# Motorised pan-tilt unit for small solar panels and cameras

**Who and why**
- Schools, labs and small workshops order it from our catalogue to build sun trackers and camera stands.
- They need a ready-made two-axis positioner that takes a real payload and runs from their own controller.

**Volume**
- 1,500 units a year.

**Payload**
- 20 kg with the mounting face level and 15 kg with it upright, both taken at that face.
- Holds its position with the power off.
- Survives a 150 N push along the mounting face, in any pose.
- Flat mounting area of at least 90 x 30 mm, for M4 screws.

**Motion**
- Pan: at least 300 degrees.
- Tilt: from upright, through level, to at least 25 degrees beyond.
- A quarter turn in 40 s or less at full load.
- The controller must be able to tell when either axis reaches either end.
- Ten years of daily sun tracking, one sweep out and back a day.

**Size and mass**
- No more than 400 mm high in any pose.
- Tilt axis at least 250 mm above the bench.
- Footprint no more than 100 mm across.
- No more than 1.3 kg without payload.

**What it connects to**
- Bench or plinth: four M6 anchors on a 68 mm circle.
- Controller, in its own box: 12 V DC, reversed by relays, with its own clock and sun sensor. It has no current limit.
- No more than 1 A per axis. A jammed axis must not damage the unit.

**Environment**
- Indoors, or outdoors in dry weather. Users cover it or bring it in when it rains.

**Open**
- Processes and suppliers are the designer's choice.

The designer's answer:

## What the payload asks of each axis

Tilt is the hard axis. With the payload plate's face 47 mm from the tilt axis, 15 kg upright asks 15 x 9.81 x 0.047 = 6.9 N m, and the cradle's own weight brings it to just under 7 N m. I rate the joint at 7 N m.

Pan only fights friction. The upright payload overturns the head with 147 N x 48 mm = 7.1 N m. The pan shaft's two bushes, 25.5 mm apart, take this as 280 N each, and friction costs about 0.5 N m. A smaller drive would do, but one drive for both axes gives 3,000 like sets a year instead of two sets of 1,500.

The worst load on the structure is the 150 N push with the plate level. It acts 341.5 mm above the bench, so the base sees 51 N m.

## Where the plate sits, and what turns it

| Choice | Taken | Rejected, and why |
|---|---|---|
| Plate's side of the tilt hub | folded back over the drive: 20 kg acts 1 mm from the gearbox face, within the output bush | folded outward: the load acts 40 mm out and adds 200 N x 40 mm = 8 N m of bending |
| Holding without power | single-start worm, 4.6 degree lead | spur gears only: they run back, so each axis needs a brake |
| Gearmotor | made for this unit | catalogue type with this mounting face, about 1.5 N m: 1.5 / (9.81 x 0.047) = 3.3 kg |
| Joint bearing | the gearbox's own output shaft and bushes | separate turntable bearing: more height and pieces; the shaft's estimated 610 MPa is under its yield near 800, but has to be tested |
| Motor winding | 3,600 rpm, 13 mN m stalled | 6,000 rpm in the same can: about 1.7 times the stall torque, some 2,800 MPa on the last teeth against 2,400 allowed |

Pan stands below tilt and the axes cross. A post that ends 165 mm above the bench puts the tilt axis at 294.5 mm.

## Getting 7 N m from a 24 mm motor

The worm drives a 30-tooth wheel. Four spur stages follow, 11:49, 14:54, 22:46 and 10:32. The total is 3,449:1, or 1.04 rpm unloaded.

| | Tilt | Pan |
|---|---|---|
| Torque needed | just under 7 N m | about 0.5 N m |
| Joint rating | 7 N m | 7 N m |
| At motor stall | 13 mN m x 3,449 x 0.28 = 12.5 N m | 12.5 N m |

The 28% efficiency is an estimate. At 7 N m the motor gives 7.2 mN m, so it runs at about 45% of free speed: 2.8 degrees/s.

The controller can't limit current, so the gears must bear a stall. The last mesh carries 7 N m / 13 mm = 540 N running. Estimated flank pressure there is 1,630 MPa running and 2,180 MPa stalled. Case-hardened teeth allow about 2,400 at so few cycles; tempered bar would not do. The first two spur stages stay below 1,200 MPa, and tempered bar allows about 1,270 at a stall. Both stall margins are under a tenth, so the jam test must confirm them.

To keep the box at 48 x 34 mm and 27 mm deep, the gears share axles. The second pinion runs on the output pinion's spindle, and the third on the output shaft's tail. The worm passes 0.76 mm under the third wheel.

## The pan shaft as the neck of the unit

The worst 150 N push comes at 30 degrees of tilt with 15 kg on the plate: 150 x 124.5 + 147 x 23.5 = 22.1 N m reaches the output bush. The tail bush answers with 22,100 / 25.5 = 867 N. At the root of the 6 mm tail that gives 867 x 14.8 / 20.9 mm³ = 610 MPa, against a yield near 800 for tempered 42CrMo4. The tail bush's seat is deepened to 3.4 mm by a boss under the case floor.

An 8 mm double-D carries torque into each flange hub. A radial M4 screw sits in a drilled spot, so the hub can't slide off.

## Brackets and stand

Three brackets of 3.04 mm steel carry the head. Holes are tapped straight into the sheet, which gives an M4 screw four pitches and leaves no nuts under the payload plate.

The pan bracket straddles the post head on two M5 bolts. The push, with 15 kg at 30 degrees, tries to turn it about them with 150 x 143.6 + 147 x 23.5 = 25 N m. A lock screw 16.4 mm away stops that with 1,520 N, or about 175 MPa of shear in an M4. A sideways push bends the tilt carrier's 61 mm wide sheet by 150 x 118.5 / 94 mm³ = 190 MPa, and S235 yields at 235.

The post is a 37 x 1.5 mm tube. At its foot the push bends it by 50,800 / 1,427 mm³ = 36 MPa.

## Pieces and processes at 1,500 a year

| Pieces | Material | Process | What it asks of the shape |
|---|---|---|---|
| Base | aluminium 5052 | laser-cut blank, drawn collar | rounded collar root |
| Post | aluminium 6063 | sawn tube | staked and welded to the base |
| Post head | aluminium 5052 | laser, bend | ears bent up |
| Pan bracket, tilt carrier, cradle | steel S235 | laser, bend, tap | relief notches where a bend is narrower than the sheet |
| Flange hubs | steel 11SMnPb30 | turn, broach | through bore |
| Gear cases | zinc | die cast, then mill | draft; stock on rim and motor face |
| Gear lids | steel DC01 | laser, ream, tap | flat |
| Worms, light gears, output shafts, studs | steel 42CrMo4 | turn; hob the gears; harden and grind shafts and studs | knurled seats on pinions and shafts |
| Third and output pinions and wheels | steel 16MnCr5 | turn, hob, case-harden, grind | wheel bores ground to the soft core, so the knurl bites |
| Worm wheels | brass C360 | turn, hob | helical teeth |
| Flanged bushes | phosphor bronze | turn, ream | chamfered bores |
| Motor caps | TPE | injection mould | stretched over the can |

Bought: size 370 motors with a PTC protector, four lever microswitches, wrapped bushes, screws, dowels, clinch nuts and foil discs.

## Ends of travel and loose leads

Two microswitches at each axis meet one striker screw. Bending a lever sets its trip point. Once wired, they stop pan at 340 degrees, so no slip ring is needed. A red and a black lead hang from each motor, and the tilt leads need a slack loop tied at the carrier's 5 mm hole. The trade-offs say how the switches must be wired.

## Assembly and changing a motor

1. Stake and weld the stand, coat it, and press in the clinch nuts.
2. Press bushes and dowels into each gear case and fix the motor, with its worm, by one screw.
3. Put in the two lowest gears from the open side, then the motor's other screw and the stud. Stack the other gears, grease them and screw on the lid.
4. Screw the pan drive and its switches to the pan bracket, and bolt the bracket to the post head.
5. Build the tilt unit, lower its hub onto the pan shaft and tighten the radial screw.
6. Wire the limits, run to each end and set the levers.

To change a motor, take the gearbox off its bracket, take off the lid and lift out the three upper gears. A driver reaches the motor screws through two holes in the far wall, which foil discs otherwise close.

## Check against the brief

| Target | Verdict |
|---|---|
| 20 kg level, 15 kg upright | to be tested; upright takes almost all of the 7 N m rating |
| Holds unpowered | to be tested; needs worm friction above tan 4.6° = 0.08 |
| 150 N push | to be tested; the pan shaft sees 610 MPa, and the base flange and the carrier's bend are the parts to watch; pushed down with 15 kg upright, the tilt gears hold 7 + 7 = 14 N m, more than at a stall |
| Mounting area 90 x 30 mm, M4 | met: 100 mm long, 34.6 mm flat at its narrowest |
| Pan 300° | met: 340° |
| Tilt, upright to 25° past level | met: 90° to -30°, once the levers are set |
| Quarter turn in 40 s | to be tested; estimate 32 s |
| End signals | missed: four switches sense the ends, but their free contacts must still be wired to the controller and tried with its relays in every position |
| Ten years | to be tested; output pinion turns 0.94 x 3.2 x 2 x 3,650 = 22,000 times |
| Height 400 mm | met: 363 mm at the worst tilt |
| Tilt axis 250 mm | met: 294.5 mm |
| Footprint 100 mm | met: 86 mm |
| Mass 1.3 kg | not shown yet: 1.1 to 1.2 kg as drawn; the folding cover, switch-gap guards, limit wiring and grease must be weighed into the remaining 0.1 kg |
| M6 anchors, 68 mm circle | met: four 7 mm holes on a 68 mm circle |
| 12 V, 1 A, survives a jam | current met: 0.48 A stalled; jam to be tested |
| Dry-weather use | to be tested for dew; joints and switch tags are unsealed, and shaft ends and tapped threads are bare steel |

Trade-offs, and hazards that stay open:
- A payload with its centre 25 mm above the plate is limited to less than 10 kg upright.
- A payload that reaches more than 35 mm past the plate's lower end can hit the deck or the pan motor. It needs 25 mm rails, or a 70 degree tilt limit. Whatever reaches past that end also takes room from fingers; how far it may reach without a guard of its own is still to be settled before release. Payload screws must end within 1 mm of the plate's underside.
- The tilt carrier is tall and the post short, which loads the pan shaft more but leaves fingers room under the upright plate. With the carrier 35 mm shorter and the post 35 mm taller, the upright plate would pass only 1.5 mm over the deck, less under load. At a stall it could pinch with 12.5 N m / 47 mm = 270 N plus the payload's weight, enough to crush a finger. Over the 8 mm high pan switches the tall carrier leaves 1.5 + 35 - 8 = 28.5 mm for a finger's 25 and for sag, and the unit is no higher. At both axes, though, the turning bracket passes only 15 - 8 = 7 mm over the switches and can crush a finger there. Guards that close these two gaps must be designed before release.
- At 30 degrees past level the plate comes within 4 mm of the tilt motor and of the carrier's top edge, and can crush a finger there. That guard is missed so far. Those gaps must be guarded before release by a folding cover that moves with the plate, as a rigid one would stand in its way. Its folds, its fixings to plate and carrier and the way out for the motor's leads have to be worked out; that it keeps fingers out at every tilt must be tested.
- There are no hard stops, so the limits must be wired before first use. Left unwired, the tilt drives the plate on past upright, to 12 mm over the pan switches and into the carrier's edge, so the switches must be delivered wired in series with the motors, with diodes, and with each switch's free changeover contact led out to signal its end. The diodes' place and the leads' way out have to be worked out: the upper tilt switch's tags come within 3 mm of the plate, and four tilt leads must follow the pan.

The model below still has bare switches, no folding cover and no guards at the switch gaps. Each puts fingers at risk, so none of these changes can wait until after release.

design.py (build123d, millimetres) builds the pieces and their assembly, and ends with product, the parts list, where each made piece names the folder of its shop programs. Its other words: bodies: what moves as one, the first standing still; joins: how the copies of a body hold; joints: a tree, each at 0 in the pose drawn; couples: gears, screws, belts and cables; followers: pushed along until they touch; cables: drawn only; order: each copy with the way it comes from, and how far; show: about six seconds of the product at work; stands: false if it is held, hung or bolted down; mounted: what a wall, door or bench holds; carries: the load of its use; yearly: how many are made in a year; spec: the ratings, loads, sizes and flows of such a product; drives: what moves each axis; tools: tool points with their payload; tolerances: datums, sizes and fits that matter, by piece. Part 1 of 2:

FILE: design.py
"""Dual-axis pan-tilt unit: a post, two like worm gearmotors, three bent steel brackets and four limit switches."""
import math

from build123d import *


# ---- Axes
PAN = -7
PAN_TRAVEL = 340
TILT = 35
TILT_LEAST, TILT_MOST = -30, 90

# ---- Stand
BASE_D, BASE_T = 86, 3.42
ANCHOR_D, ANCHOR_PCD = 7, 68  # four M6 anchor bolts
COLLAR_H, COLLAR_ROOT = 14.5, 2
STAKES, STAKE_Z, STAKE_D, STAKE_HIGH = 8, 9.5, 5.5, 0.9
POST_D, POST_TOP = 37, 165
POST_FOOT = 3  # the tube ends inside the collar's bell mouth, which leaves room for the weld
POST_WALL = 1.5
POST_PLAY = 0.1  # in the collar, on diameter
YOKE_L, YOKE_W, YOKE_T, YOKE_BEND = 60, 48.4, 1.9, 2
LEG_PLAY = 0.3  # each side, for coat and bend scatter; the side bolts spring the ears out to the legs
YOKE_KINK, YOKE_KINK_R, YOKE_TOP_R = 8, 5, 17.5
YOKE_VENT = 6  # vents the post in welding and curing
YOKE_SPARE_D, YOKE_SPARE_AT = 5, (17.5, 6.5)  # in the far ear
PIVOT_H = 18  # side bolts above the post's top
CLINCH_HOLE, CLINCH_NUT_D = {4: 5.4, 5: 6.4}, {4: 7.9, 5: 8.7}  # self-clinching nuts

# ---- Steel brackets
SHEET, BEND_R = 3.04, 3.1
BEND = BEND_R + SHEET  # from a flange's outer face to the start of its bend
RELIEF_W, RELIEF_PAST = 1.6, 0.5  # notch at each end of a bend
DECK_Z, LEG_W, LEG_H = 208, 48, 45
DECK_R, TAB_X, TAB_W, TAB_R = 35, 42, 50, 3
TAB_HOLE_D, TAB_HOLE_AT = 4, (37.5, 20.5)
BOLT_HOLE, LEG_SPARE_D, LEG_SPARE_AT = 5.5, 4.5, (13, 10)  # the lock screw holes: from the middle, below the bolt
SLOT_W, SLOT_END = 3.4, (-26.5, 11.5)  # the rear fixing holes are slots
CARRIER_Y, CARRIER_H = -13.5, 71.5  # the upright's front; the tilt axis above the foot's underside, so the upright plate leaves a finger's room over the pan switches
CARRIER_X0, CARRIER_NOSE, CARRIER_TOP, CARRIER_TOP_X = -45, 16, 29, (-31, -10)
FOOT_Y, FOOT_R, FOOT_HOLE = 16.5, 3, 8
TIE_HOLE_D, TIE_HOLE_AT = 5, (-38, -58)  # the installer ties the tilt motor's leads here and leaves a loop for the pan
PLATE_L, PLATE_W, PLATE_R, PLATE_SETBACK = 100, 40, 1.5, 2
PLATE_H = 47
PAYLOAD_X, PAYLOAD_MID_X, PAYLOAD_Y = 40, 45, 13  # tapped M4, so that no nut lies under the plate
CHEEK_R, CHEEK_W = 15.5, 52
CHEEK_HOLE_D, CHEEK_HOLE_FLATS = 8, 6  # a double-D opening of the shaft's section
CHEEK_SPARE_D, CHEEK_SPARE_PCD = 2.5, 16
EAR_R, EAR_ANGLE, TILT_STRIKER_R, PAN_STRIKER_R = 3.6, 217, 18, 20.1

# ---- Flange hub
HUB_D, HUB_T, HUB_BOSS, HUB_L, HUB_PCD, HUB_HOLE = 31, 3, 15, 14, 24, 4.5
HUB_GAP, HUB_CHAMFER, HUB_SCREW_Z, HUB_SCREW_ANGLE = 1, 0.5, 6.3, -45
HUB_LEAD_IN = 1  # the bore's chamfer, which takes the run-out of the shaft's flats
HUB_SCREW_L, SCREW_TIP = 6, 0.77  # a screw's tip, as a share of its diameter

# ---- Gearmotor: z = 0 is the mounting face, the output shaft points to +z, the motor lies at -x
BOX_X0, BOX_X1, BOX_W, BOX_H, BOX_R = -32, 16, 34, 25, 2.5
MOUNT_X, MOUNT_Y = (-24, 9), 9  # four M3 on 33 x 18, the face of a 370 worm gearmotor
LID_T = 3.04  # one diameter of thread for the M3 screws
CASE_WALL, CASE_MOTOR_WALL, CASE_FLOOR, CASE_CORNER = 1.3, 1.9, 1.4, 0.8
CASE_DRAFT, CASE_INNER_DRAFT, CASE_FILLET, CASE_STOCK = 0.7, 1.3, 0.3, 0.3
SEAT_BOSS_H, SEAT_BOSS_WALL = 2, 1.6  # under the floor, round the seats of stud and bushes
LID_SCREW_INSET, LID_SCREW_L, LID_BOSS_R, LID_TAP_DEEP, LID_HOLE = 3.1, 8, 1.9, 6, 2.2
LID_HEAD_CONE, LID_SINK = 4.4, 4.6  # ISO 7046 M2: the head lies 0.1 under the mounting face
DOWEL_D, DOWEL_L, DOWEL_X, DOWEL_Y = 2, 6, -8, 14.6  # one in each side wall
LID_POSITION, CASE_POSITION = 0.04, 0.02  # position zones of the dowel holes, so that any lid goes on any case
ACCESS_D, SEAL_D, SEAL_T = 3.5, 6, 0.1  # a driver reaches the motor screws through the far wall; foil discs then shut the holes
MOTOR_Y, MOTOR_Z, MOTOR_TWIST = -1.5, -16, 27
MOTOR_D, MOTOR_L, MOTOR_BOSS, MOTOR_PITCH, MOTOR_SHAFT, MOTOR_OUT = 24.4, 30.8, 6.5, 17, 2, 10.5  # size 370 can motor
MOTOR_RPM = 3600  # a slow winding, whose stall torque the gears bear
MOTOR_HOLE, MOTOR_TAG_R, MOTOR_TAG_L = 2.7, 8, 3
MOTOR_KNURL_D, MOTOR_KNURL_L = 2.04, 7  # the shaft's end, in the worm
CAP_D, CAP_END, CAP_OPENING, CAP_GRIP, CAP_EDGE = 25.6, 0.9, 20, 0.6, 1.2
PLAY, RUN, PRESS, EDGE = 0.1, 0.03, 0.02, 0.3  # end play; running clearance and interference on diameter; lead-in chamfers
LEAD_ANGLE = 30  # of the lead-ins on the thin ends of the pinions, from the axis
SHAFT_D, SHAFT_OUT, SHAFT_FLATS, SHAFT_FLAT_R = 8, 16, 6, 0.76  # a double-D whose two flats carry the torque into the hub
SHAFT_SPOT_D, SHAFT_SPOT_DEEP, DRILL_POINT = 4.2, 1.5, 118  # the hub screw seats in it, so the hub can't slide off
SHAFT_SEAT, SHAFT_COLLAR, SHAFT_COLLAR_T, SHAFT_TAIL, SHAFT_FILLET = 9, 11, 0.4, 6, 0.6  # the output wheel's seat is knurled
BUSH_D, BUSH_FLANGE, BUSH_HOLE = 11, 13.5, 13.7  # its flange pilots the gearmotor and carries the hub
TAIL_BUSH_D, TAIL_BUSH_FLANGE, FLANGE_T = 8.5, 10.5, 0.5
TIGHT, CLOSES = 0.04, 0.03  # interference of the bushes; a bronze bore is reamed over by what pressing closes it
IDLER_BUSH_D, IDLER_BUSH_L = 8, 6  # ISO 3547 wrapped bush
PIN_D, PIN_Y = 4, -3.2  # the output pinion's journals
PIN_BUSH_D, PIN_BUSH_FLANGE, PIN_BUSH_SEAT = 6, 7.5, 2.9
STUD_D, STUD_HEAD, STUD_HEAD_T, STUD_PRESS = 2.38, 4, 0.8, 0.028  # 3/32 inch

# Single-start worm of 4.6 degrees lead angle, which locks itself, and four spur stages: 3449 to 1
# Flank pressure in MPa at the rated 7 N m and at a stall, by stage: 880 and 1170, 760 and 1020, 1440 and 1920, 1630 and 2180.
# Twenty years of tracking are under 100 000 load cycles a flank in the last two stages and under a million in the first two. For so few,
# ISO 6336 allows 2400 on the case-hardened pairs; on the others, of bar tempered to 320 HV, 1070 running and 1270 at a stall.
# The highest root stress is 920 at a stall.
PRESSURE_ANGLE, BACKLASH, WORM_BACKLASH = 20, 0.04, 0.02  # taken off each gear's teeth, and off the worm's thread
WORM_MODULE, WORM_D, WORM_L, WORM_END, WORM_TEETH, WORM_WHEEL_W = 0.4, 5, 8.5, 1.8, 30, 2.4
MODULE = {1: 0.4, 2: 0.5, 3: 0.5, 4: 0.8}  # by stage
PINION_TEETH = {1: 11, 2: 14, 3: 22, 4: 10}
WHEEL_TEETH = {1: 49, 2: 54, 3: 46, 4: 32}
PINION_SHIFT = {1: 0.35, 2: 0.35, 3: 0.4, 4: 0.4}
WHEEL_SHIFT = {1: -0.35, 2: -0.35, 3: -0.4, 4: -0.14}  # the last pair's sum opens it to the centres of the two before
WHEEL_W = {1: 2.6, 2: 5.5, 3: 2.5, 4: 6}
WHEEL_GAP = 0.2  # between wheels that overlap
TIP_CHAMFER = 0.5  # on the output wheel's teeth, where they pass under the flange of the lid's pinion bush
SPIGOT_D = {1: 3.5, 2: 6, 3: 10, 4: 6.4}  # knurled, in the wheel of the stage before; a hardened wheel's bore is ground down to its core, which the knurl bites
SKIRT_D = 9.6  # the third pinion's plain end, which stands on the tail bush

# ---- Limit switches: subminiature, 20 x 10. They trip with the lever at 5 degrees and bottom at 2; each range ends at 3.5.
# Bending a lever sets its trip point.
SW_L, SW_H, SW_T, SW_BELOW, SW_PITCH, SW_HOLE = 19.8, 10.2, 6.4, 2.9, 9.5, 2.35
SW_HINGE, SW_LIFT, SW_STOP, SW_LEVER_W, SW_LEVER_T, SW_BUTTON_X = (-8.6, 7.6), 18, 2, 3.6, 0.3, -2.5
SW_TAG_X, SW_TAG_L, SW_TAG_W, SW_TAG_T = (-8, 0.8, 8), 3.6, 3.2, 0.5
PAN_LEVER_L, TILT_LEVER_L = 17, 23
PAN_SWITCH_X, PAN_SWITCH_Y = 30, 10.1
TILT_SWITCH_X, TILT_SWITCH_Z = -19.5, (-27.6, 25.2)

# ---- Sizes that follow
PIVOT_Z = POST_TOP + PIVOT_H
LOCK_AT = (-LEG_SPARE_AT[0], PIVOT_H - LEG_SPARE_AT[1])  # a screw in the far leg keeps the bracket from turning on its side bolts
BRACKET_W = YOKE_W + 2 * (LEG_PLAY + SHEET)
FOOT_Z = DECK_Z + HUB_GAP + HUB_L
CHEEK_Y = CARRIER_Y - HUB_GAP - HUB_L - SHEET  # the cheek's outer face
PLATE_Y = PLATE_SETBACK + PLATE_W / 2  # the plate's middle, behind that face
HUB_Z = SHEET + HUB_GAP  # the hub's boss end, from the mounting face
FLOOR_Z = CASE_FLOOR - BOX_H
SEAT_Z = -BOX_H - SEAT_BOSS_H
BUSH_IN, BUSH_OUT = LID_T + PLAY, HUB_Z - PLAY / 2
LEAD_IN = EDGE * math.tan(math.radians(LEAD_ANGLE))
WORM_LEAD = math.pi * WORM_MODULE
WORM_ANGLE = math.degrees(math.atan(WORM_MODULE / WORM_D))
WORM_WHEEL_R = WORM_MODULE * WORM_TEETH / 2 / math.cos(math.radians(WORM_ANGLE))
CENTRES = {k: MODULE[k] * (PINION_TEETH[k] + WHEEL_TEETH[k]) / 2 for k in (1, 2)}
PIN_AT = (-math.sqrt(CENTRES[2] ** 2 - PIN_Y ** 2), PIN_Y)
STUD_Y = MOTOR_Y + WORM_D / 2 + WORM_WHEEL_R
STUD_AT = (PIN_AT[0] - math.sqrt(CENTRES[1] ** 2 - (STUD_Y - PIN_Y) ** 2), STUD_Y)
PINION_AT = {1: STUD_AT, 2: PIN_AT, 3: (0, 0), 4: PIN_AT}
WHEEL_AT = {1: PIN_AT, 2: (0, 0), 3: PIN_AT, 4: (0, 0)}
WORM_WHEEL_Z = MOTOR_Z - WORM_WHEEL_W / 2
COLLAR_Z = -BUSH_IN - PLAY - SHAFT_COLLAR_T  # its underside, on the output wheel
WHEEL_Z = {1: FLOOR_Z + FLANGE_T + PLAY, 4: COLLAR_Z - WHEEL_W[4]}
WHEEL_Z[2] = WHEEL_Z[1] + WHEEL_W[1] + WHEEL_GAP + PLAY
WHEEL_Z[3] = WHEEL_Z[4] - WHEEL_GAP - WHEEL_W[3]
PINION_Z = {2: WHEEL_Z[1], 3: WHEEL_Z[1], 4: WHEEL_Z[3] - EDGE}
SKIRT_L = WHEEL_Z[2] - PINION_Z[3]
SPIGOT_L = {1: WORM_WHEEL_W, 2: WHEEL_W[1], 3: SKIRT_L + WHEEL_W[2], 4: EDGE + WHEEL_W[3]}
PINION_L = {1: WORM_WHEEL_Z + WORM_WHEEL_W - FLOOR_Z - PLAY, 2: PINION_Z[4] - PLAY - PINION_Z[2], 3: WHEEL_Z[4] - PLAY - PINION_Z[3],
            4: -LID_T - FLANGE_T - PLAY - PINION_Z[4]}
PINION_BORE = {1: STUD_D + RUN, 2: PIN_D + CLOSES, 3: IDLER_BUSH_D}
WHEEL_BORE = {1: SPIGOT_D[2], 2: SPIGOT_D[3], 3: SPIGOT_D[4], 4: SHAFT_SEAT}
IDLER_BUSH_Z = (PINION_Z[3], WHEEL_Z[4] - SHAFT_FILLET - PLAY - IDLER_BUSH_L)
SHAFT_END = SEAT_Z + 2 * PLAY
STUD_L = WORM_WHEEL_Z + WORM_WHEEL_W + PLAY - SHAFT_END
TAIL_BUSH_SEAT = FLOOR_Z - SEAT_Z
PIN_ENDS = (FLOOR_Z - PIN_BUSH_SEAT - PINION_Z[4], -2 * PLAY - PINION_Z[4])
SEATS = [(STUD_AT, STUD_D - STUD_PRESS), (PIN_AT, PIN_BUSH_D), ((0, 0), TAIL_BUSH_D)]  # in the case's floor: place, bore
FLAT_X, FLAT_Z = SHAFT_FLATS / 2 - RUN, HUB_Z + EDGE  # the flats run out inside the hub's lead-in
SPOT_SLOPE = math.tan(math.radians(DRILL_POINT / 2))
HUB_SCREW_X = FLAT_X - SHAFT_SPOT_DEEP + SCREW_TIP * 4 / 2 / SPOT_SLOPE + HUB_SCREW_L  # under its head
RATIO = WORM_TEETH * math.prod(WHEEL_TEETH[k] / PINION_TEETH[k] for k in MODULE)

MOUNT_HOLES = [(x, s * MOUNT_Y) for x in MOUNT_X for s in (-1, 1)]
LID_SCREWS = [(x, s * (BOX_W / 2 - LID_SCREW_INSET)) for x in (BOX_X0 + LID_SCREW_INSET, BOX_X1 - LID_SCREW_INSET) for s in (-1, 1)]
DOWELS = [(DOWEL_X, s * DOWEL_Y) for s in (-1, 1)]
PAN_SWITCH_HOLES = [(PAN_SWITCH_X, s * PAN_SWITCH_Y + t * SW_PITCH / 2) for s in (-1, 1) for t in (-1, 1)]
TILT_SWITCH_HOLES = [(TILT_SWITCH_X + t * SW_PITCH / 2, z) for z in TILT_SWITCH_Z for t in (-1, 1)]
PAYLOAD_HOLES = [(s * (PAYLOAD_X if t else PAYLOAD_MID_X), PLATE_Y + t * PAYLOAD_Y) for s in (-1, 0, 1) for t in (-1, 0, 1)]
UP = (Align.CENTER, Align.CENTER, Align.MIN)
DOWN = (Align.CENTER, Align.CENTER, Align.MAX)


def polar(radius, angle):
    return (radius * math.cos(math.radians(angle)), radius * math.sin(math.radians(angle)))


def tangent(point, radius, side):
    """Where a line from the point touches a circle about the origin; side 1 is anticlockwise from the point."""
    return polar(radius, math.degrees(math.atan2(point[1], point[0]) + side * math.acos(radius / math.hypot(*point))))


CHEEK_SCREWS = [polar(HUB_PCD / 2, a) for a in (0, 90, 180, 270)]
FOOT_SCREWS = CHEEK_SCREWS[:3]  # the hub's fourth hole lies under the carrier's bend
STAKE_ANGLES = [(k + 0.5) * 360 / STAKES for k in range(STAKES)]
EAR_AT = polar(TILT_STRIKER_R, EAR_ANGLE)
PARTING = Plane((0, 0, CASE_STOCK - LID_T), z_dir=(0, 0, -1))
MOTOR_FACE = Plane((BOX_X0, MOTOR_Y, MOTOR_Z), x_dir=(0, *polar(1, MOTOR_TWIST)), z_dir=(1, 0, 0))
FAR_WALL = Plane((BOX_X1, 0, CASE_STOCK - LID_T), x_dir=(0, 1, 0), z_dir=(1, 0, -math.tan(math.radians(CASE_DRAFT))))
ACCESS_AT = [FAR_WALL.intersect(Axis(MOTOR_FACE.from_local_coords((s * MOTOR_PITCH / 2, 0)), (1, 0, 0))) for s in (-1, 1)]


# ================================================================ Stand
def base_section():
    """Half the section of the disc with its drawn collar."""
    bore, outer = (POST_D + POST_PLAY) / 2, COLLAR_ROOT + BASE_T
    with BuildSketch(Plane.XZ) as section:
        Polygon((bore, 0), (BASE_D / 2, 0), (BASE_D / 2, BASE_T), (bore + BASE_T, BASE_T), (bore + BASE_T, COLLAR_H), (bore, COLLAR_H), align=None)
        fillet(section.vertices().sort_by_distance((bore, 0, 0))[0], outer)
        fillet(section.vertices().sort_by_distance((bore + BASE_T, BASE_T, 0))[0], COLLAR_ROOT)
    return section.sketch


def base_blank():
    with BuildPart() as base:
        revolve(base_section(), Axis.Z)
        with PolarLocations(ANCHOR_PCD / 2, 4, start_angle=45):
            Hole(ANCHOR_D / 2)
    return base.part


def beads(radius, whole=False):
    """The eight stake beads, standing proud of that radius: as caps, or as the whole balls that make their hollows."""
    ball = (STAKE_D ** 2 / 4 + STAKE_HIGH ** 2) / (2 * STAKE_HIGH)
    rim = -90 if whole else math.degrees(math.asin(1 - 1.5 * STAKE_HIGH / ball))
    with BuildPart() as ring:
        for angle in STAKE_ANGLES:
            with Locations(Plane((*polar(radius + STAKE_HIGH - ball, angle), STAKE_Z), z_dir=(*polar(1, angle), 0))):
                Sphere(ball, arc_size1=rim, align=None)
    return ring.part


def make_base():
    """A tool inside the post presses eight beads out through tube and collar together, so they nest without play."""
    with BuildPart() as base:
        add(base_blank())
        add(beads((POST_D + POST_PLAY) / 2 + BASE_T))
        add(beads(POST_D / 2, whole=True), mode=Mode.SUBTRACT)
    return base.part


def post_blank():
    with BuildPart() as post:
        with BuildSketch(Plane.XY.offset(POST_FOOT)):
            Circle(POST_D / 2)
            Circle(POST_D / 2 - POST_WALL, mode=Mode.SUBTRACT)
        extrude(amount=POST_TOP - POST_FOOT)
    return post.part


def make_post():
    with BuildPart() as post:
        add(post_blank())
        add(beads(POST_D / 2))
        add(beads(POST_D / 2 - POST_WALL, whole=True), mode=Mode.SUBTRACT)
    return post.part


def bend_section(y, z, thickness, radius, toward_y, toward_z):
    """The section of a right-angled bend about X whose outer faces would meet at y, z and whose flanges run toward those signs."""
    outer = radius + thickness
    with BuildSketch(Plane.YZ) as section:
        with Locations((y + toward_y * outer, z + toward_z * outer)):
            Circle(outer)
            Circle(radius, mode=Mode.SUBTRACT)
        with Locations((y + toward_y * outer / 2, z + toward_z * outer / 2)):
            Rectangle(outer, outer, mode=Mode.INTERSECT)
    return section.sketch


def yoke_ear():
    """An ear of the post head, about the side bolt."""
    foot, kink = YOKE_BEND + YOKE_T - PIVOT_H, YOKE_KINK - PIVOT_H
    x, y = tangent((YOKE_L / 2, kink), YOKE_TOP_R, 1)
    with BuildSketch() as ear:
        with BuildLine():
            Polyline((-x, y), (-YOKE_L / 2, kink), (-YOKE_L / 2, foot), (YOKE_L / 2, foot), (YOKE_L / 2, kink), (x, y))
            ThreePointArc((x, y), (0, YOKE_TOP_R), (-x, y))
        make_face()
        fillet(ear.vertices().group_by(Axis.Y)[1], YOKE_KINK_R)
    return ear.sketch


def yoke_floor():
    with BuildSketch() as floor:
        Rectangle(YOKE_L, YOKE_W - 2 * (YOKE_BEND + YOKE_T))
        Circle(YOKE_VENT / 2, mode=Mode.SUBTRACT)
    return floor.sketch


def make_post_head():
    with BuildPart() as head:
        extrude(yoke_floor(), YOKE_T)
        for s in (-1, 1):
            extrude(bend_section(s * YOKE_W / 2, 0, YOKE_T, YOKE_BEND, -s, 1), YOKE_L / 2, both=True)
            extrude(Plane.XZ.shift_origin((0, 0, PIVOT_H)).offset(-s * YOKE_W / 2) * yoke_ear(), YOKE_T, dir=(0, -s, 0))
        with Locations(Plane.XZ.shift_origin((0, 0, PIVOT_H))):
            Hole(CLINCH_HOLE[5] / 2)
        for (x, z), d in ((YOKE_SPARE_AT, YOKE_SPARE_D), (LOCK_AT, CLINCH_HOLE[4])):
            with Locations(Plane.XZ.shift_origin((x, 0, z))):
                Cylinder(d / 2, YOKE_W, align=DOWN, mode=Mode.SUBTRACT)
    return head.part


# ================================================================ Steel brackets
def gearmotor_cutouts():
    """The pilot hole and the four fixing holes of a gearmotor."""
    with BuildSketch() as holes:
        Circle(BUSH_HOLE / 2)
        for s in (-1, 1):
            with Locations((MOUNT_X[1], s * MOUNT_Y)):
                Circle(SLOT_W / 2)
            near, far = Vector(MOUNT_X[0], s * MOUNT_Y), Vector(SLOT_END[0], s * SLOT_END[1])
            SlotCenterPoint((near + far) / 2, far, SLOT_W)
    return holes.sketch


def relief(x, y, way):
    """A round-ended notch at x that runs in from the edge to just past a bend that starts at y."""
    end = y - way * RELIEF_PAST + way * RELIEF_W / 2
    with BuildSketch() as notch:
        SlotCenterPoint((x, end + way * BEND), (x, end), RELIEF_W)
    return notch.sketch


def deck_outline():
    start = BRACKET_W / 2 - BEND
    with BuildSketch() as deck:
        with Locations(((TAB_X - DECK_R - TAB_R) / 2, 0)):
            RectangleRounded(TAB_X + DECK_R + TAB_R, TAB_W, TAB_R)
        with BuildSketch(mode=Mode.INTERSECT):
            Circle(DECK_R)
            Rectangle(TAB_X, 2 * DECK_R, align=(Align.MIN, Align.CENTER))
        for s in (-1, 1):
            with Locations((0, s * (start + BEND / 2))):
                Rectangle(LEG_W + RELIEF_W, BEND, mode=Mode.SUBTRACT)
            for t in (-1, 1):
                add(relief(t * (LEG_W + RELIEF_W) / 2, s * (start - RELIEF_W / 2), s), mode=Mode.SUBTRACT)
            with Locations((TAB_HOLE_AT[0], s * TAB_HOLE_AT[1])):
                Circle(TAB_HOLE_D / 2, mode=Mode.SUBTRACT)
        add(gearmotor_cutouts(), mode=Mode.SUBTRACT)
    return deck.sketch


def leg_outline():
    """A leg of the pan bracket; y = 0 is the deck's top."""
    bolt = PIVOT_Z - DECK_Z
    with BuildSketch() as leg:
        with Locations((0, -BEND)):
            Rectangle(LEG_W, LEG_H - BEND, align=(Align.CENTER, Align.MAX))
        with Locations((0, bolt)):
            Circle(BOLT_HOLE / 2, mode=Mode.SUBTRACT)
        with Locations(*[(s * LEG_SPARE_AT[0], bolt - LEG_SPARE_AT[1]) for s in (-1, 1)]):
            Circle(LEG_SPARE_D / 2, mode=Mode.SUBTRACT)
    return leg.sketch


def make_pan_bracket():
    """About the pan axis; z = 0 is the deck's top."""
    with BuildPart() as bracket:
        extrude(deck_outline(), SHEET, dir=(0, 0, -1))
        for s in (-1, 1):
            extrude(bend_section(s * BRACKET_W / 2, 0, SHEET, BEND_R, -s, -1), LEG_W / 2, both=True)
            extrude(Plane.XZ.offset(-s * BRACKET_W / 2) * leg_outline(), SHEET, dir=(0, -s, 0))
        with Locations(*PAN_SWITCH_HOLES):
            Hole(2 / 2)  # M2
    return bracket.part


def upright_outline():
    """The carrier's upright, about the tilt axis."""
    foot = BEND - CARRIER_H
    shoulder = (CARRIER_TOP_X[1], CARRIER_TOP)
    touch = tangent(shoulder, CARRIER_NOSE, -1)
    with BuildSketch() as upright:
        with BuildLine():
            Polyline(touch, shoulder, (CARRIER_TOP_X[0], CARRIER_TOP), (CARRIER_X0, foot), (CARRIER_NOSE, foot), (CARRIER_NOSE, 0))
            RadiusArc((CARRIER_NOSE, 0), touch, -CARRIER_NOSE)
        make_face()
        fillet(upright.vertices().group_by(Axis.Y)[-1], PLATE_R)
        add(gearmotor_cutouts(), mode=Mode.SUBTRACT)
    return upright.sketch


def foot_outline():
    """The carrier's foot, about the pan axis."""
    with BuildSketch() as foot:
        with Locations((CARRIER_X0, CARRIER_Y + BEND)):
            Rectangle(CARRIER_NOSE - CARRIER_X0, FOOT_Y - CARRIER_Y - BEND, align=(Align.MIN, Align.MIN))
        fillet(foot.vertices().group_by(Axis.Y)[-1], FOOT_R)
    return foot.sketch


def make_tilt_carrier():
    """About the pan axis; z = 0 is the foot's underside."""
    front = Plane((0, CARRIER_Y, CARRIER_H), x_dir=(1, 0, 0), z_dir=(0, -1, 0))
    with BuildPart() as carrier:
        extrude(foot_outline(), SHEET)
        extrude(Pos(CARRIER_X0, 0, 0) * bend_section(CARRIER_Y, 0, SHEET, BEND_R, 1, 1), CARRIER_NOSE - CARRIER_X0, dir=(1, 0, 0))
        extrude(front * upright_outline(), SHEET, dir=(0, 1, 0))
        Hole(FOOT_HOLE / 2)
        with Locations(*FOOT_SCREWS):
            Hole(4 / 2)  # M4, four pitches in the sheet
        with Locations((-PAN_STRIKER_R, 0)):
            Hole(3 / 2)  # M3
        with Locations(front):
            with Locations(*TILT_SWITCH_HOLES):
                Hole(2 / 2)  # M2
            with Locations(TIE_HOLE_AT):
                Hole(TIE_HOLE_D / 2)
    return carrier.part


def cheek_outline():
    """The cradle's cheek, about the tilt axis, with the ear that holds the striker."""
    top = PLATE_H - BEND
    x, y = tangent((CHEEK_W / 2, top), CHEEK_R, -1)
    with BuildSketch() as cheek:
        with BuildLine():
            Polyline((x, y), (CHEEK_W / 2, top), (-CHEEK_W / 2, top), (-x, y))
            ThreePointArc((-x, y), (0, -CHEEK_R), (x, y))
        make_face()
        SlotCenterPoint(polar(CHEEK_R, EAR_ANGLE), EAR_AT, 2 * EAR_R)
        with BuildSketch(mode=Mode.SUBTRACT):
            Circle(CHEEK_HOLE_D / 2)
            Rectangle(CHEEK_HOLE_D, CHEEK_HOLE_FLATS, mode=Mode.INTERSECT)
    return cheek.sketch


def plate_outline():
    """The payload plate; y = 0 is the cheek's outer face."""
    with BuildSketch() as plate:
        with Locations((0, PLATE_Y)):
            RectangleRounded(PLATE_L, PLATE_W, PLATE_R)
        Rectangle(CHEEK_W + RELIEF_W, 2 * BEND, mode=Mode.SUBTRACT)
        for s in (-1, 1):
            add(relief(s * (CHEEK_W + RELIEF_W) / 2, BEND + RELIEF_W / 2, -1), mode=Mode.SUBTRACT)
    return plate.sketch


def make_cradle():
    """About the tilt axis; y = 0 is the cheek's outer face."""
    with BuildPart() as cradle:
        extrude(Plane.XY.offset(PLATE_H) * plate_outline(), SHEET, dir=(0, 0, -1))
        with Locations(*[(x, y, PLATE_H) for x, y in PAYLOAD_HOLES]):
            Hole(4 / 2)  # M4
        extrude(bend_section(0, PLATE_H, SHEET, BEND_R, 1, -1), CHEEK_W / 2, both=True)
        extrude(Plane.XZ * cheek_outline(), SHEET, dir=(0, 1, 0))
        with Locations(Plane.XZ):
            with Locations(*CHEEK_SCREWS, EAR_AT):
                Hole(4 / 2)  # M4, four pitches in the sheet
            with PolarLocations(CHEEK_SPARE_PCD / 2, 4, start_angle=45):
                Hole(CHEEK_SPARE_D / 2)
    return cradle.part


def turned(profile):
    """The half section through these (diameter, z) points."""
    with BuildSketch(Plane.XZ) as section:
        Polygon(*[(d / 2, z) for d, z in profile], align=None)
    return section.sketch


def hub_bore():
    """The double-D, with a flat toward the hub screw."""
    with BuildSketch() as bore:
        Circle(SHAFT_D / 2)
        Rectangle(SHAFT_FLATS, SHAFT_D, rotation=HUB_SCREW_ANGLE, mode=Mode.INTERSECT)
    return bore.sketch


def make_hub():
    """z = 0 is the end of the boss."""
    c, under = HUB_CHAMFER, HUB_L - HUB_T
    with BuildPart() as hub:
        revolve(turned([(0, 0), (HUB_BOSS - 2 * c, 0), (HUB_BOSS, c), (HUB_BOSS, under), (HUB_D - 2 * EDGE, under), (HUB_D, under + EDGE),
                        (HUB_D, HUB_L - EDGE), (HUB_D - 2 * EDGE, HUB_L), (0, HUB_L)]), Axis.Z)
        with Locations(Plane.XY.reverse()):
            CounterSinkHole(SHAFT_FLATS / 2 - PLAY, SHAFT_D / 2 + HUB_LEAD_IN, counter_sink_angle=90)
        extrude(hub_bore(), HUB_L, mode=Mode.SUBTRACT)
        with Locations(*CHEEK_SCREWS):
            Hole(HUB_HOLE / 2)
        with Locations(Plane((0, 0, HUB_SCREW_Z), z_dir=(*polar(1, HUB_SCREW_ANGLE), 0))):
            Cylinder(4 / 2, HUB_BOSS, align=UP, mode=Mode.SUBTRACT)  # M4
    return hub.part


# ================================================================ Gearmotor
def case_outside():
    """The casting's outside, drafted from the rim, with stock on the rim and the motor face."""
    x0 = BOX_X0 - 2 * CASE_STOCK
    with BuildPart() as outside:
        with BuildSketch(Plane.XY.offset(CASE_STOCK - LID_T)):
            with Locations((x0, 0)):
                RectangleRounded(BOX_X1 - x0, BOX_W, BOX_R, align=(Align.MIN, Align.CENTER))
        extrude(amount=LID_T - CASE_STOCK - BOX_H)
        draft(outside.faces() - outside.faces().filter_by(Axis.Z), PARTING, CASE_DRAFT)
        for (x, y), bore in SEATS:
            with Locations((x, y, SEAT_Z)):
                Cone(bore / 2 + SEAT_BOSS_WALL, bore / 2 + SEAT_BOSS_WALL + CASE_FILLET, SEAT_BOSS_H, align=UP)
        fillet([wire.edge() for wire in outside.faces().filter_by(Axis.Z).group_by(Axis.Z)[1][0].inner_wires()], 2 * CASE_FILLET)
    return outside.part


def case_room():
    """The room for the gears, less the bosses of the lid screws and the dowels."""
    x0, x1, half = BOX_X0 + CASE_MOTOR_WALL - CASE_STOCK, BOX_X1 - CASE_WALL, BOX_W / 2 - CASE_WALL
    with BuildPart() as room:
        with BuildSketch(Plane.XY.offset(CASE_STOCK - LID_T)) as plan:
            with Locations((x0, 0)):
                Rectangle(x1 - x0, 2 * half, align=(Align.MIN, Align.CENTER))
            with Locations(*[(x + math.copysign(LID_BOSS_R, x), y + math.copysign(LID_BOSS_R, y)) for x, y in LID_SCREWS]):
                RectangleRounded(4 * LID_BOSS_R, 4 * LID_BOSS_R, LID_BOSS_R, mode=Mode.SUBTRACT)
            with Locations(*[(x, y + math.copysign(LID_BOSS_R, y)) for x, y in DOWELS]):
                SlotCenterToCenter(2 * LID_BOSS_R, 2 * LID_BOSS_R, rotation=90, mode=Mode.SUBTRACT)
            corners = [v for v in plan.vertices() if min(v.X - x0, x1 - v.X, half - abs(v.Y)) < 0.01]
            fillet(corners, CASE_CORNER)
        extrude(amount=FLOOR_Z + LID_T - CASE_STOCK)
        draft(room.faces() - room.faces().filter_by(Axis.Z), PARTING, CASE_INNER_DRAFT)
        fillet(room.faces().sort_by(Axis.Z)[0].edges(), CASE_FILLET)
    return room.part


def make_gear_case():
    with BuildPart() as case:
        add(case_outside())
        add(case_room(), mode=Mode.SUBTRACT)
        split(bisect_by=Plane.XY.offset(-LID_T), keep=Keep.BOTTOM)
        split(bisect_by=Plane.YZ.offset(BOX_X0), keep=Keep.TOP)
        for (x, y), bore in SEATS:
            with Locations((x, y, FLOOR_Z)):
                CounterSinkHole(bore / 2, bore / 2 + EDGE, counter_sink_angle=90)
        with Locations(*[(x, y, -LID_T) for x, y in LID_SCREWS]):
            Hole(2 / 2, LID_TAP_DEEP)  # M2
        with Locations(*[(x, y, -LID_T) for x, y in DOWELS]):
            Hole(DOWEL_D / 2, DOWEL_L - LID_T + PLAY)  # H7 for the m6 dowel
        with Locations(MOTOR_FACE):
            Hole(MOTOR_BOSS / 2, 2 * CASE_MOTOR_WALL)
            with GridLocations(MOTOR_PITCH, 0, 2, 1):
                Hole(MOTOR_HOLE / 2, 2 * CASE_MOTOR_WALL)
        with Locations(*[Plane(point, z_dir=(1, 0, 0)) for point in ACCESS_AT]):
            Hole(ACCESS_D / 2, 2 * CASE_WALL)
    return case.part


def lid_outline():
    with BuildSketch() as top:
        with Locations((BOX_X0, 0)):
            RectangleRounded(BOX_X1 - BOX_X0, BOX_W, BOX_R, align=(Align.MIN, Align.CENTER))
    return top.sketch


def make_gear_lid():
    """The mounting face of the gearmotor."""
    with BuildPart() as lid:
        extrude(lid_outline(), LID_T, dir=(0, 0, -1))
        CounterSinkHole(BUSH_D / 2, BUSH_D / 2 + EDGE, counter_sink_angle=90)
        with Locations(Plane((*PIN_AT, -LID_T), z_dir=(0, 0, -1))):
            CounterSinkHole(PIN_BUSH_D / 2, PIN_BUSH_D / 2 + EDGE, counter_sink_angle=90)
        with Locations(*[Plane((x, y, -LID_T), z_dir=(0, 0, -1)) for x, y in DOWELS]):
            CounterSinkHole((DOWEL_D + RUN) / 2, DOWEL_D / 2 + EDGE, counter_sink_angle=90)
        with Locations(*MOUNT_HOLES):
            Hole(3 / 2)  # M3
        with Locations(*LID_SCREWS):
            CounterSinkHole(LID_HOLE / 2, LID_SINK / 2, counter_sink_angle=90)
    return lid.part


def bush(bore, seat, flange, seat_l, length, mouth=EDGE):
    """A flanged bush, its bore chamfered at both ends; z = 0 is the end that is pressed in, and mouth the chamfer there."""
    with BuildPart() as part:
        revolve(turned([(0, 0), (seat + TIGHT - 2 * EDGE, 0), (seat + TIGHT, EDGE), (seat + TIGHT, seat_l), (flange, seat_l), (flange, length), (0, length)]), Axis.Z)
        for end, size in ((Plane.XY.reverse(), mouth), (Plane.XY.offset(length), EDGE)):
            with Locations(end):
                CounterSinkHole((bore + CLOSES) / 2, (bore + CLOSES) / 2 + size, counter_sink_angle=90)
    return part.part


def make_output_bush():
    """Its inner chamfer clears the shaft's fillet, so that the collar bears on its end."""
    return bush(SHAFT_D, BUSH_D, BUSH_FLANGE, BUSH_IN, BUSH_IN + BUSH_OUT, SHAFT_FILLET)


def make_tail_bush():
    return bush(SHAFT_TAIL, TAIL_BUSH_D, TAIL_BUSH_FLANGE, TAIL_BUSH_SEAT, TAIL_BUSH_SEAT + FLANGE_T)


def make_pinion_bush():
    return bush(PIN_D, PIN_BUSH_D, PIN_BUSH_FLANGE, PIN_BUSH_SEAT, PIN_BUSH_SEAT + FLANGE_T)


def teeth_outline(module, teeth, shift, pitch_r=None):
    """Involute teeth, one of them on +x."""
    alpha = math.radians(PRESSURE_ANGLE)
    pitch = pitch_r or module * teeth / 2
    base, root, tip = pitch * math.cos(alpha), pitch - (1.25 - shift) * module, pitch + (1 + shift) * module
    thick = module * (math.pi / 2 + 2 * shift * math.tan(alpha)) - BACKLASH
    start = max(base, root)

    def flank(r, k, side):
        roll = math.acos(min(base / r, 1))
        half = thick / 2 / pitch + math.tan(alpha) - alpha - math.tan(roll) + roll
        return polar(r, k * 360 / teeth + side * math.degrees(half))

    with BuildSketch() as outline:
        with BuildLine():
            for k in range(teeth):
                for side in (-1, 1):
                    ThreePointArc(flank(start, k, side), flank(0.55 * start + 0.45 * tip, k, side), flank(tip, k, side))
                    if start > root:
                        Line(flank(root, k, side), flank(start, k, side))
                RadiusArc(flank(tip, k, -1), flank(tip, k, 1), -tip)
                RadiusArc(flank(root, k, 1), flank(root, k + 1, -1), -root)
        make_face()
    return outline.sketch


def spigot_profile(stage):
    """The (diameter, z) points of a pinion's spigot, from its end to its teeth."""
    d = SPIGOT_D[stage] + PRESS
    start = [(d - 2 * LEAD_IN, 0), (d, EDGE)]
    if stage == 3:
        start = [(SKIRT_D - 2 * LEAD_IN, 0), (SKIRT_D, EDGE), (SKIRT_D, SKIRT_L - EDGE), (d, SKIRT_L)]
    return [*start, (d, SPIGOT_L[stage])]


def pinion(stage):
    """z = 0 is the end of the spigot."""
    with BuildPart() as part:
        revolve(turned([(0, 0), *spigot_profile(stage), (0, SPIGOT_L[stage])]), Axis.Z)
        extrude(Plane.XY.offset(SPIGOT_L[stage]) * teeth_outline(MODULE[stage], PINION_TEETH[stage], PINION_SHIFT[stage]), PINION_L[stage] - SPIGOT_L[stage], dir=(0, 0, 1))
        if stage in PINION_BORE:
            with Locations(Plane.XY.reverse(), Plane.XY.offset(PINION_L[stage])):
                CounterSinkHole(PINION_BORE[stage] / 2, PINION_BORE[stage] / 2 + LEAD_IN, counter_sink_angle=2 * LEAD_ANGLE)
    return part.part


def wheel(stage):
    with BuildPart() as part:
        extrude(teeth_outline(MODULE[stage], WHEEL_TEETH[stage], WHEEL_SHIFT[stage]), WHEEL_W[stage], dir=(0, 0, 1))
        with Locations((0, 0, WHEEL_W[stage])):
            CounterSinkHole(WHEEL_BORE[stage] / 2, WHEEL_BORE[stage] / 2 + EDGE, counter_sink_angle=90)
    return part.part


def make_first_pinion():
    return pinion(1)


def make_second_pinion():
    return pinion(2)


def make_third_pinion():
    return pinion(3)


def make_output_pinion():
    """Cut on its own spindle, whose long end also carries the second pinion."""
    d, (low, high) = PIN_D - RUN, PIN_ENDS
    with BuildPart() as part:
        add(pinion(4))
        revolve(turned([(0, low), (d - 2 * EDGE, low), (d, low + EDGE), (d, high - EDGE), (d - 2 * EDGE, high), (0, high)]), Axis.Z)
    return part.part


def make_first_wheel():
    return wheel(1)


def make_second_wheel():
    return wheel(2)


def make_third_wheel():
    return wheel(3)


def make_output_wheel():
    tip, width = MODULE[4] * (WHEEL_TEETH[4] + 2 + 2 * WHEEL_SHIFT[4]), WHEEL_W[4]
    with BuildPart() as part:
        add(wheel(4))
        revolve(turned([(tip - 2 * TIP_CHAMFER, width), (tip + 2 * EDGE, width - TIP_CHAMFER - EDGE), (tip + 2 * EDGE, width)]), Axis.Z, mode=Mode.SUBTRACT)
    return part.part


WORM_WHEEL_TWIST = math.degrees(WORM_WHEEL_W * math.tan(math.radians(WORM_ANGLE)) / WORM_WHEEL_R)
WORM_GROOVE = WORM_LEAD / 2 + WORM_BACKLASH - 2.5 * WORM_MODULE * math.tan(math.radians(PRESSURE_ANGLE))  # its width at the root


def make_worm_wheel():
    """Right-handed helical teeth at the worm's lead angle."""
    with BuildPart() as part:
        add(Solid.extrude_linear_with_rotation(teeth_outline(WORM_MODULE, WORM_TEETH, 0, WORM_WHEEL_R).face(), (0, 0, 0), (0, 0, WORM_WHEEL_W), WORM_WHEEL_TWIST))
        with Locations((0, 0, WORM_WHEEL_W)):
            CounterSinkHole(SPIGOT_D[1] / 2, SPIGOT_D[1] / 2 + EDGE, counter_sink_angle=90)
    return part.part


def make_worm():
    """Right-handed; z = 0 is where the wheel meets it, with a groove on +x; the motor lies at +z."""
    root, over = WORM_D / 2 - 1.25 * WORM_MODULE, WORM_D / 2 + 1.25 * WORM_MODULE
    mouth = WORM_GROOVE + 2 * (over - root) * math.tan(math.radians(PRESSURE_ANGLE))
    with BuildPart() as groove:
        with BuildLine():
            Helix(WORM_LEAD, WORM_LEAD, WORM_D / 2)
        with BuildSketch(Plane.XZ):
            Polygon((root, -WORM_GROOVE / 2), (over, -mouth / 2), (over, mouth / 2), (root, WORM_GROOVE / 2), align=None)
        sweep(is_frenet=True)
    with BuildPart() as worm:
        with Locations(Location((0, 0, -WORM_END), (0, 0, 90))):
            Cylinder(WORM_D / 2 + WORM_MODULE, WORM_L, align=UP)
        for k in range(math.floor(-WORM_END / WORM_LEAD) - 1, math.ceil((WORM_L - WORM_END) / WORM_LEAD) + 1):
            with Locations((0, 0, k * WORM_LEAD)):
                add(groove.part, mode=Mode.SUBTRACT)
        with Locations((0, 0, WORM_L - WORM_END)):
            CounterSinkHole(MOTOR_SHAFT / 2, MOTOR_SHAFT / 2 + EDGE, counter_sink_angle=90)
    return worm.part


def make_gear_stud():
    """Pressed into the case's floor through the first pinion; z = 0 is its tip."""
    top = STUD_L + STUD_HEAD_T
    with BuildPart() as stud:
        revolve(turned([(0, 0), (STUD_D - 2 * EDGE, 0), (STUD_D, EDGE), (STUD_D, STUD_L), (STUD_HEAD, STUD_L), (STUD_HEAD, top), (0, top)]), Axis.Z)
    return stud.part


def make_output_shaft():
    """z = 0 is the mounting face; the flats face along x, and the one at +x has the spot for the hub screw.
    150 N along the payload plate, with 15 kg on it, bends it by 610 MPa at the tail's root and about as much at the flats; a stall twists it by 200."""
    tail, seat, nose = SHAFT_TAIL - RUN, SHAFT_SEAT + PRESS, SHAFT_D - RUN
    collar_top, c = COLLAR_Z + SHAFT_COLLAR_T, 2 * EDGE
    with BuildPart() as shaft:
        revolve(turned([(0, SHAFT_END), (tail - 2 * c, SHAFT_END), (tail, SHAFT_END + c), (tail, WHEEL_Z[4]),
                        (seat - 2 * EDGE, WHEEL_Z[4]), (seat, WHEEL_Z[4] + EDGE), (seat, COLLAR_Z), (SHAFT_COLLAR, COLLAR_Z), (SHAFT_COLLAR, collar_top),
                        (nose, collar_top), (nose, SHAFT_OUT - c), (nose - 2 * c, SHAFT_OUT), (0, SHAFT_OUT)]), Axis.Z)
        for z in (WHEEL_Z[4], collar_top):
            fillet(shaft.edges().filter_by(GeomType.CIRCLE).filter_by_position(Axis.Z, z - PLAY, z + PLAY).sort_by(SortBy.RADIUS)[0], SHAFT_FILLET)
        with BuildSketch(Plane.XZ):
            with Locations(*[(s * (FLAT_X + SHAFT_D / 2), FLAT_Z + SHAFT_OUT / 2) for s in (-1, 1)]):
                RectangleRounded(SHAFT_D, SHAFT_OUT, SHAFT_FLAT_R)
        extrude(amount=SHAFT_D, both=True, mode=Mode.SUBTRACT)
        with Locations(Plane((FLAT_X - SHAFT_SPOT_DEEP, 0, HUB_Z + HUB_SCREW_Z), z_dir=(1, 0, 0))):
            add(drill_point(), mode=Mode.SUBTRACT)
    return shaft.part


def drill_point():
    """What the spotting drill takes out; z = 0 is its tip."""
    with BuildPart() as point:
        revolve(turned([(0, 0), (SHAFT_SPOT_D, SHAFT_SPOT_D / 2 / SPOT_SLOPE), (SHAFT_SPOT_D, SHAFT_SPOT_D), (0, SHAFT_SPOT_D)]), Axis.Z)
    return point.part


def make_motor_cap():
    """A soft cap that is stretched over the can; z = 0 is the motor's front."""
    with BuildPart() as cap:
        Cylinder(CAP_D / 2, MOTOR_L + CAP_END, align=DOWN)
        fillet(cap.edges().filter_by(GeomType.CIRCLE).sort_by(Axis.Z)[0], CAP_EDGE)
        Cylinder((MOTOR_D - CAP_GRIP) / 2, MOTOR_L, align=DOWN, mode=Mode.SUBTRACT)
        Hole(CAP_OPENING / 2)
    return cap.part


# ================================================================ Bought parts
CAN_WALL, CAN_FRONT, BRUSH_CAP_T, MAGNET_T, STACK_L, STACK_Z = 0.9, 2.2, 3, 3, 16, -5  # inside the motor
CAN_BORE = MOTOR_D - 2 * CAN_WALL


def make_motor_can():
    """z = 0 is the front; the shaft points to +z and the screws lie on x."""
    with BuildPart() as can:
        Cylinder(MOTOR_D / 2, MOTOR_L, align=DOWN)
        Cylinder(MOTOR_BOSS / 2 - RUN, 1.7, align=UP)
        with Locations((0, 0, -CAN_FRONT)):
            Cylinder(CAN_BORE / 2, MOTOR_L, align=DOWN, mode=Mode.SUBTRACT)
        Hole((MOTOR_SHAFT + 2 * RUN) / 2)
        with GridLocations(MOTOR_PITCH, 0, 2, 1):
            Hole(2.5 / 2)  # M2.5
    return can.part


def make_motor_magnet():
    with BuildPart() as magnet:
        with BuildSketch(Plane.XZ):
            with Locations(((CAN_BORE - MAGNET_T) / 2, STACK_Z - STACK_L / 2)):
                Rectangle(MAGNET_T, STACK_L + 2)
        revolve(axis=Axis.Z, revolution_arc=130)
    return magnet.part


def make_motor_brush_cap():
    with BuildPart() as cap:
        with Locations((0, 0, -MOTOR_L)):
            Cylinder(CAN_BORE / 2, BRUSH_CAP_T, align=UP)
            Cylinder(MOTOR_BOSS / 2, 1.5, align=DOWN)
        Hole((MOTOR_SHAFT + 2 * RUN) / 2)
    return cap.part


def make_motor_tag():
    """A solder tag; z = 0 is the back of the motor."""
    with BuildPart() as tag:
        Box(2, 0.4, MOTOR_TAG_L, align=DOWN)
        with Locations(Plane.XZ.shift_origin((0, 0, 1 - MOTOR_TAG_L))):
            Hole(0.5)
    return tag.part


def make_motor_rotor():
    """Shaft, three-pole wound armature and commutator."""
    r = CAN_BORE / 2 - MAGNET_T - 0.3
    with BuildPart() as rotor:
        with Locations((0, 0, STACK_Z)):
            Cylinder(r, STACK_L, align=DOWN)
        with PolarLocations(r, 3):
            Box(4, 1.6, 2 * MOTOR_L, mode=Mode.SUBTRACT)
        with Locations((0, 0, STACK_Z + 2)):
            Cylinder(r - 2.5, STACK_L + 4, align=DOWN)
        with Locations((0, 0, -CAN_FRONT - PLAY)):
            Cylinder(2, MOTOR_L - CAN_FRONT - BRUSH_CAP_T - 2 * PLAY, align=DOWN)
        with Locations((0, 0, MOTOR_OUT)):
            Cylinder(MOTOR_SHAFT / 2, MOTOR_OUT + MOTOR_L + 1, align=DOWN)
            Cylinder(MOTOR_KNURL_D / 2, MOTOR_KNURL_L, align=DOWN)
    return rotor.part


def make_switch_case():
    """It lies about z = 0, midway between its holes; the lever is at +y, hinged at -x."""
    top = SW_H - SW_BELOW
    with BuildPart() as case:
        with Locations((0, top - SW_H / 2)):
            Box(SW_L, SW_H, SW_T)
        chamfer(case.edges().filter_by(Axis.Z), 0.4)
        with GridLocations(SW_PITCH, 0, 2, 1):
            Hole(SW_HOLE / 2)
        with Locations((SW_BUTTON_X, top)):
            Box(4, 5.6, 3, mode=Mode.SUBTRACT)  # the button's guide
        with Locations(SW_HINGE):
            Cylinder(0.65, SW_LEVER_W + 0.2, mode=Mode.SUBTRACT)
        with Locations((-SW_L / 2, top - SW_H / 2), (SW_L / 2, top - SW_H / 2)):
            Cylinder(0.6, SW_T, mode=Mode.SUBTRACT)  # the cover's latch notches
    return case.part


def switch_lever(length):
    """About its hinge, along +x."""
    with BuildPart() as lever:
        Cylinder(0.6, SW_LEVER_W)
        Box(length, SW_LEVER_T, SW_LEVER_W, align=(Align.MIN, Align.CENTER, Align.CENTER))
    return lever.part


def make_short_lever():
    return switch_lever(PAN_LEVER_L)


def make_long_lever():
    return switch_lever(TILT_LEVER_L)


def make_switch_button():
    """About the lever's hinge."""
    with BuildPart() as button:
        with Locations((SW_BUTTON_X - SW_HINGE[0] - 0.2, -SW_LEVER_T / 2)):
            Box(2.6, 2.6, 2.8, align=(Align.CENTER, Align.MAX, Align.CENTER))
    return button.part

def make_switch_tag():
    """y = 0 is the foot of the case."""
    with BuildPart() as tag:
        Box(SW_TAG_T, SW_TAG_L, SW_TAG_W, align=(Align.CENTER, Align.MAX, Align.CENTER))
        fillet(tag.edges().filter_by(Axis.X).group_by(Axis.Y)[0], 1)
        with Locations(Plane.YZ.shift_origin((0, 1.5 - SW_TAG_L, 0))):
            Hole(0.8)
    return tag.part


def shank(d, length):
    """z = 0 is the face that bears on the work."""
    return [(0, -length), (SCREW_TIP * d, -length), (d, 0.12 * d - length)]


def hex_socket(size, top, depth):
    with BuildPart() as socket:
        with BuildSketch(Plane.XY.offset(top)):
            RegularPolygon(size / 2, 6, major_radius=False)
        extrude(amount=-depth)
    return socket.part


def cross_recess(size, top):
    with BuildPart() as recess:
        with BuildSketch(Plane.XY.offset(top)):
            Rectangle(size, size / 4)
            Rectangle(size / 4, size)
        extrude(amount=-size / 2)
        with Locations((0, 0, top)):
            Cone(size / 6, size / 2, size / 2, align=DOWN, mode=Mode.INTERSECT)
    return recess.part


def cap_screw(d, length):
    """ISO 4762."""
    head, key = {2.5: (4.5, 2), 3: (5.5, 2.5), 4: (7, 3)}[d]
    with BuildPart() as screw:
        revolve(turned([*shank(d, length), (d, 0), (head, 0), (head, 0.9 * d), (0.9 * head, d), (0, d)]), Axis.Z)
        add(hex_socket(key, d, 0.55 * d), mode=Mode.SUBTRACT)
    return screw.part


def domed_screw(d, length, head, rim, crown, height, recess):
    with BuildPart() as screw:
        with BuildSketch(Plane.XZ):
            with BuildLine():
                Polyline((crown / 2, height), (0, height), *[(x / 2, z) for x, z in shank(d, length)], (d / 2, 0), (head / 2, 0), (head / 2, rim))
                RadiusArc((head / 2, rim), (crown / 2, height), -head / 2)
            make_face()
        revolve(axis=Axis.Z)
        add(recess, mode=Mode.SUBTRACT)
    return screw.part


def make_motor_screw():
    return cap_screw(2.5, 4)


def make_drive_screw():
    return cap_screw(3, 6)


def make_pan_striker():
    return cap_screw(3, 16)


def make_hub_screw():
    return cap_screw(4, HUB_SCREW_L)


def make_tilt_striker():
    return cap_screw(4, 16)


def button_screw(length):
    """ISO 7380 M4."""
    return domed_screw(4, length, 7.6, 0.35, 3.2, 2.2, hex_socket(2.5, 2.2, 1.4))


def make_flange_screw():
    return button_screw(6)


def make_lock_screw():
    return button_screw(8)


def make_switch_screw():
    """ISO 7045 M2 x 10."""
    return domed_screw(2, 10, 4, 0.7, 2.4, 1.6, cross_recess(2.2, 1.6))


def make_lid_screw():
    """ISO 7046 M2; z = 0 is the top of the head."""
    with BuildPart() as screw:
        revolve(turned([*shank(2, LID_SCREW_L), (2, (2 - LID_HEAD_CONE) / 2), (3.8, (3.8 - LID_HEAD_CONE) / 2), (3.8, 0), (0, 0)]), Axis.Z)
        add(cross_recess(1.9, 0), mode=Mode.SUBTRACT)
    return screw.part


SIDE_BOLT_L, SIDE_WASHERS = 10, 2.2


def make_side_bolt():
    """M5 hexagon screw with a cross recess, and its captive plain and spring washers."""
    top = SIDE_WASHERS + 3.5
    with BuildPart() as bolt:
        with BuildSketch(Plane.XY.offset(SIDE_WASHERS)):
            RegularPolygon(8 / 2, 6, major_radius=False, rotation=30)
        extrude(amount=top - SIDE_WASHERS)
        revolve(turned([(0, 0), (10, 0), (10, top - 0.7), (7.6, top), (0, top)]), Axis.Z, mode=Mode.INTERSECT)
        revolve(turned([*shank(5, SIDE_BOLT_L - SIDE_WASHERS), (5, 0), (11, 0), (11, 1), (8.8, 1), (8.8, SIDE_WASHERS), (0, SIDE_WASHERS)]), Axis.Z)
        add(cross_recess(5, top), mode=Mode.SUBTRACT)
    return bolt.part


def clinch_nut(size):
    with BuildPart() as nut:
        Cylinder(CLINCH_NUT_D[size] / 2, 2, align=UP)
        Cylinder(CLINCH_HOLE[size] / 2, 0.9, align=DOWN)
        Hole(size / 2)
    return nut.part


def make_clinch_nut():
    return clinch_nut(5)


def make_lock_screw_nut():
    return clinch_nut(4)


def make_lid_dowel():
    with BuildPart() as pin:
        Cylinder(DOWEL_D / 2, DOWEL_L, align=UP)
        chamfer(pin.edges().filter_by(GeomType.CIRCLE), EDGE)
    return pin.part


def make_foil_disc():
    with BuildPart() as disc:
        Cylinder(SEAL_D / 2, SEAL_T, align=UP)
    return disc.part


def make_idler_bush():
    with BuildPart() as part:
        Cylinder(IDLER_BUSH_D / 2, IDLER_BUSH_L, align=UP)
        chamfer(part.edges().filter_by(GeomType.CIRCLE), EDGE)
        Hole(SHAFT_TAIL / 2)
    return part.part


# ================================================================ Places
DECK = Pos(0, 0, DECK_Z)
FOOT = Pos(0, 0, FOOT_Z) * Rot(0, 0, PAN)
UPRIGHT = FOOT * Pos(0, CARRIER_Y, CARRIER_H) * Rot(90, 0, 0)  # on its front, z toward the cradle
CRADLE = FOOT * Pos(0, CHEEK_Y, CARRIER_H) * Rot(0, TILT, 0)
CHEEK = CRADLE * Rot(90, 0, 0)
DRIVES = [face * Pos(0, 0, -SHEET) for face in (DECK, UPRIGHT)]  # pan, tilt
HUBS = [drive * Pos(0, 0, HUB_Z) * Rot(0, 0, angle) for drive, angle in zip(DRIVES, (PAN, -TILT))]
MOTORS = [drive * MOTOR_FACE.location for drive in DRIVES]
SWITCHES = [DECK * Pos(PAN_SWITCH_X, -PAN_SWITCH_Y, SW_T / 2) * Rot(0, 0, 90),
            DECK * Pos(PAN_SWITCH_X, PAN_SWITCH_Y, SW_T / 2) * Rot(0, 0, -90) * Rot(180, 0, 0),
            UPRIGHT * Pos(TILT_SWITCH_X, TILT_SWITCH_Z[0], SW_T / 2),
            UPRIGHT * Pos(TILT_SWITCH_X, TILT_SWITCH_Z[1], SW_T / 2) * Rot(180, 0, 0)]
LEVERS = [switch * Pos(*SW_HINGE) * Rot(0, 0, SW_LIFT) for switch in SWITCHES]
MOTOR_SEAT = CASE_MOTOR_WALL - CASE_STOCK + (CASE_STOCK - LID_T - MOTOR_Z) * math.tan(math.radians(CASE_INNER_DRAFT))
MOTOR_SEAT_LEAN = polar(MOTOR_PITCH / 2, MOTOR_TWIST)[1] * math.tan(math.radians(CASE_INNER_DRAFT))


def mesh_angle(stage):
    """From the pinion's axis to its wheel's: there a tooth of the pinion stands in a gap of the wheel."""
    (x0, y0), (x1, y1) = PINION_AT[stage], WHEEL_AT[stage]
    return math.degrees(math.atan2(y1 - y0, x1 - x0))


def pinion_place(stage):
    if stage == 1:  # its spigot points up, into the worm wheel
        return Pos(*STUD_AT, WORM_WHEEL_Z + WORM_WHEEL_W) * Rot(0, 0, mesh_angle(1)) * Rot(180, 0, 0)
    return Pos(*PINION_AT[stage], PINION_Z[stage]) * Rot(0, 0, mesh_angle(stage))


def wheel_place(stage):
    return Pos(*WHEEL_AT[stage], WHEEL_Z[stage]) * Rot(0, 0, mesh_angle(stage) + 180 + 180 / WHEEL_TEETH[stage])


WORM_WHEEL_PLACE = Pos(*STUD_AT, WORM_WHEEL_Z + WORM_WHEEL_W) * Rot(0, 0, WORM_WHEEL_TWIST / 2 - 90) * Rot(180, 0, 0)
WORM_PLACE = Plane((STUD_AT[0], MOTOR_Y, MOTOR_Z), x_dir=(0, 1, 0), z_dir=(-1, 0, 0)).location

if __name__ == "__main__":
    def copies(piece, places):
        return [place * piece for place in places]

    def in_drives(piece, *places):
        return copies(piece, [drive * place for drive in DRIVES for place in places])

    def in_motors(piece, *places):
        return copies(piece, [motor * place for motor in MOTORS for place in places])

    assembly = Compound(children=[
        Location() * make_base(),  # Base-1
        Location() * make_post(),  # Post-1
        Pos(0, 0, POST_TOP) * make_post_head(),  # Post head-1
        *copies(make_clinch_nut(), [Pos(0, s * (YOKE_W / 2 - YOKE_T), PIVOT_Z) * Rot(s * 90, 0, 0) for s in (-1, 1)]),  # Clinch nut
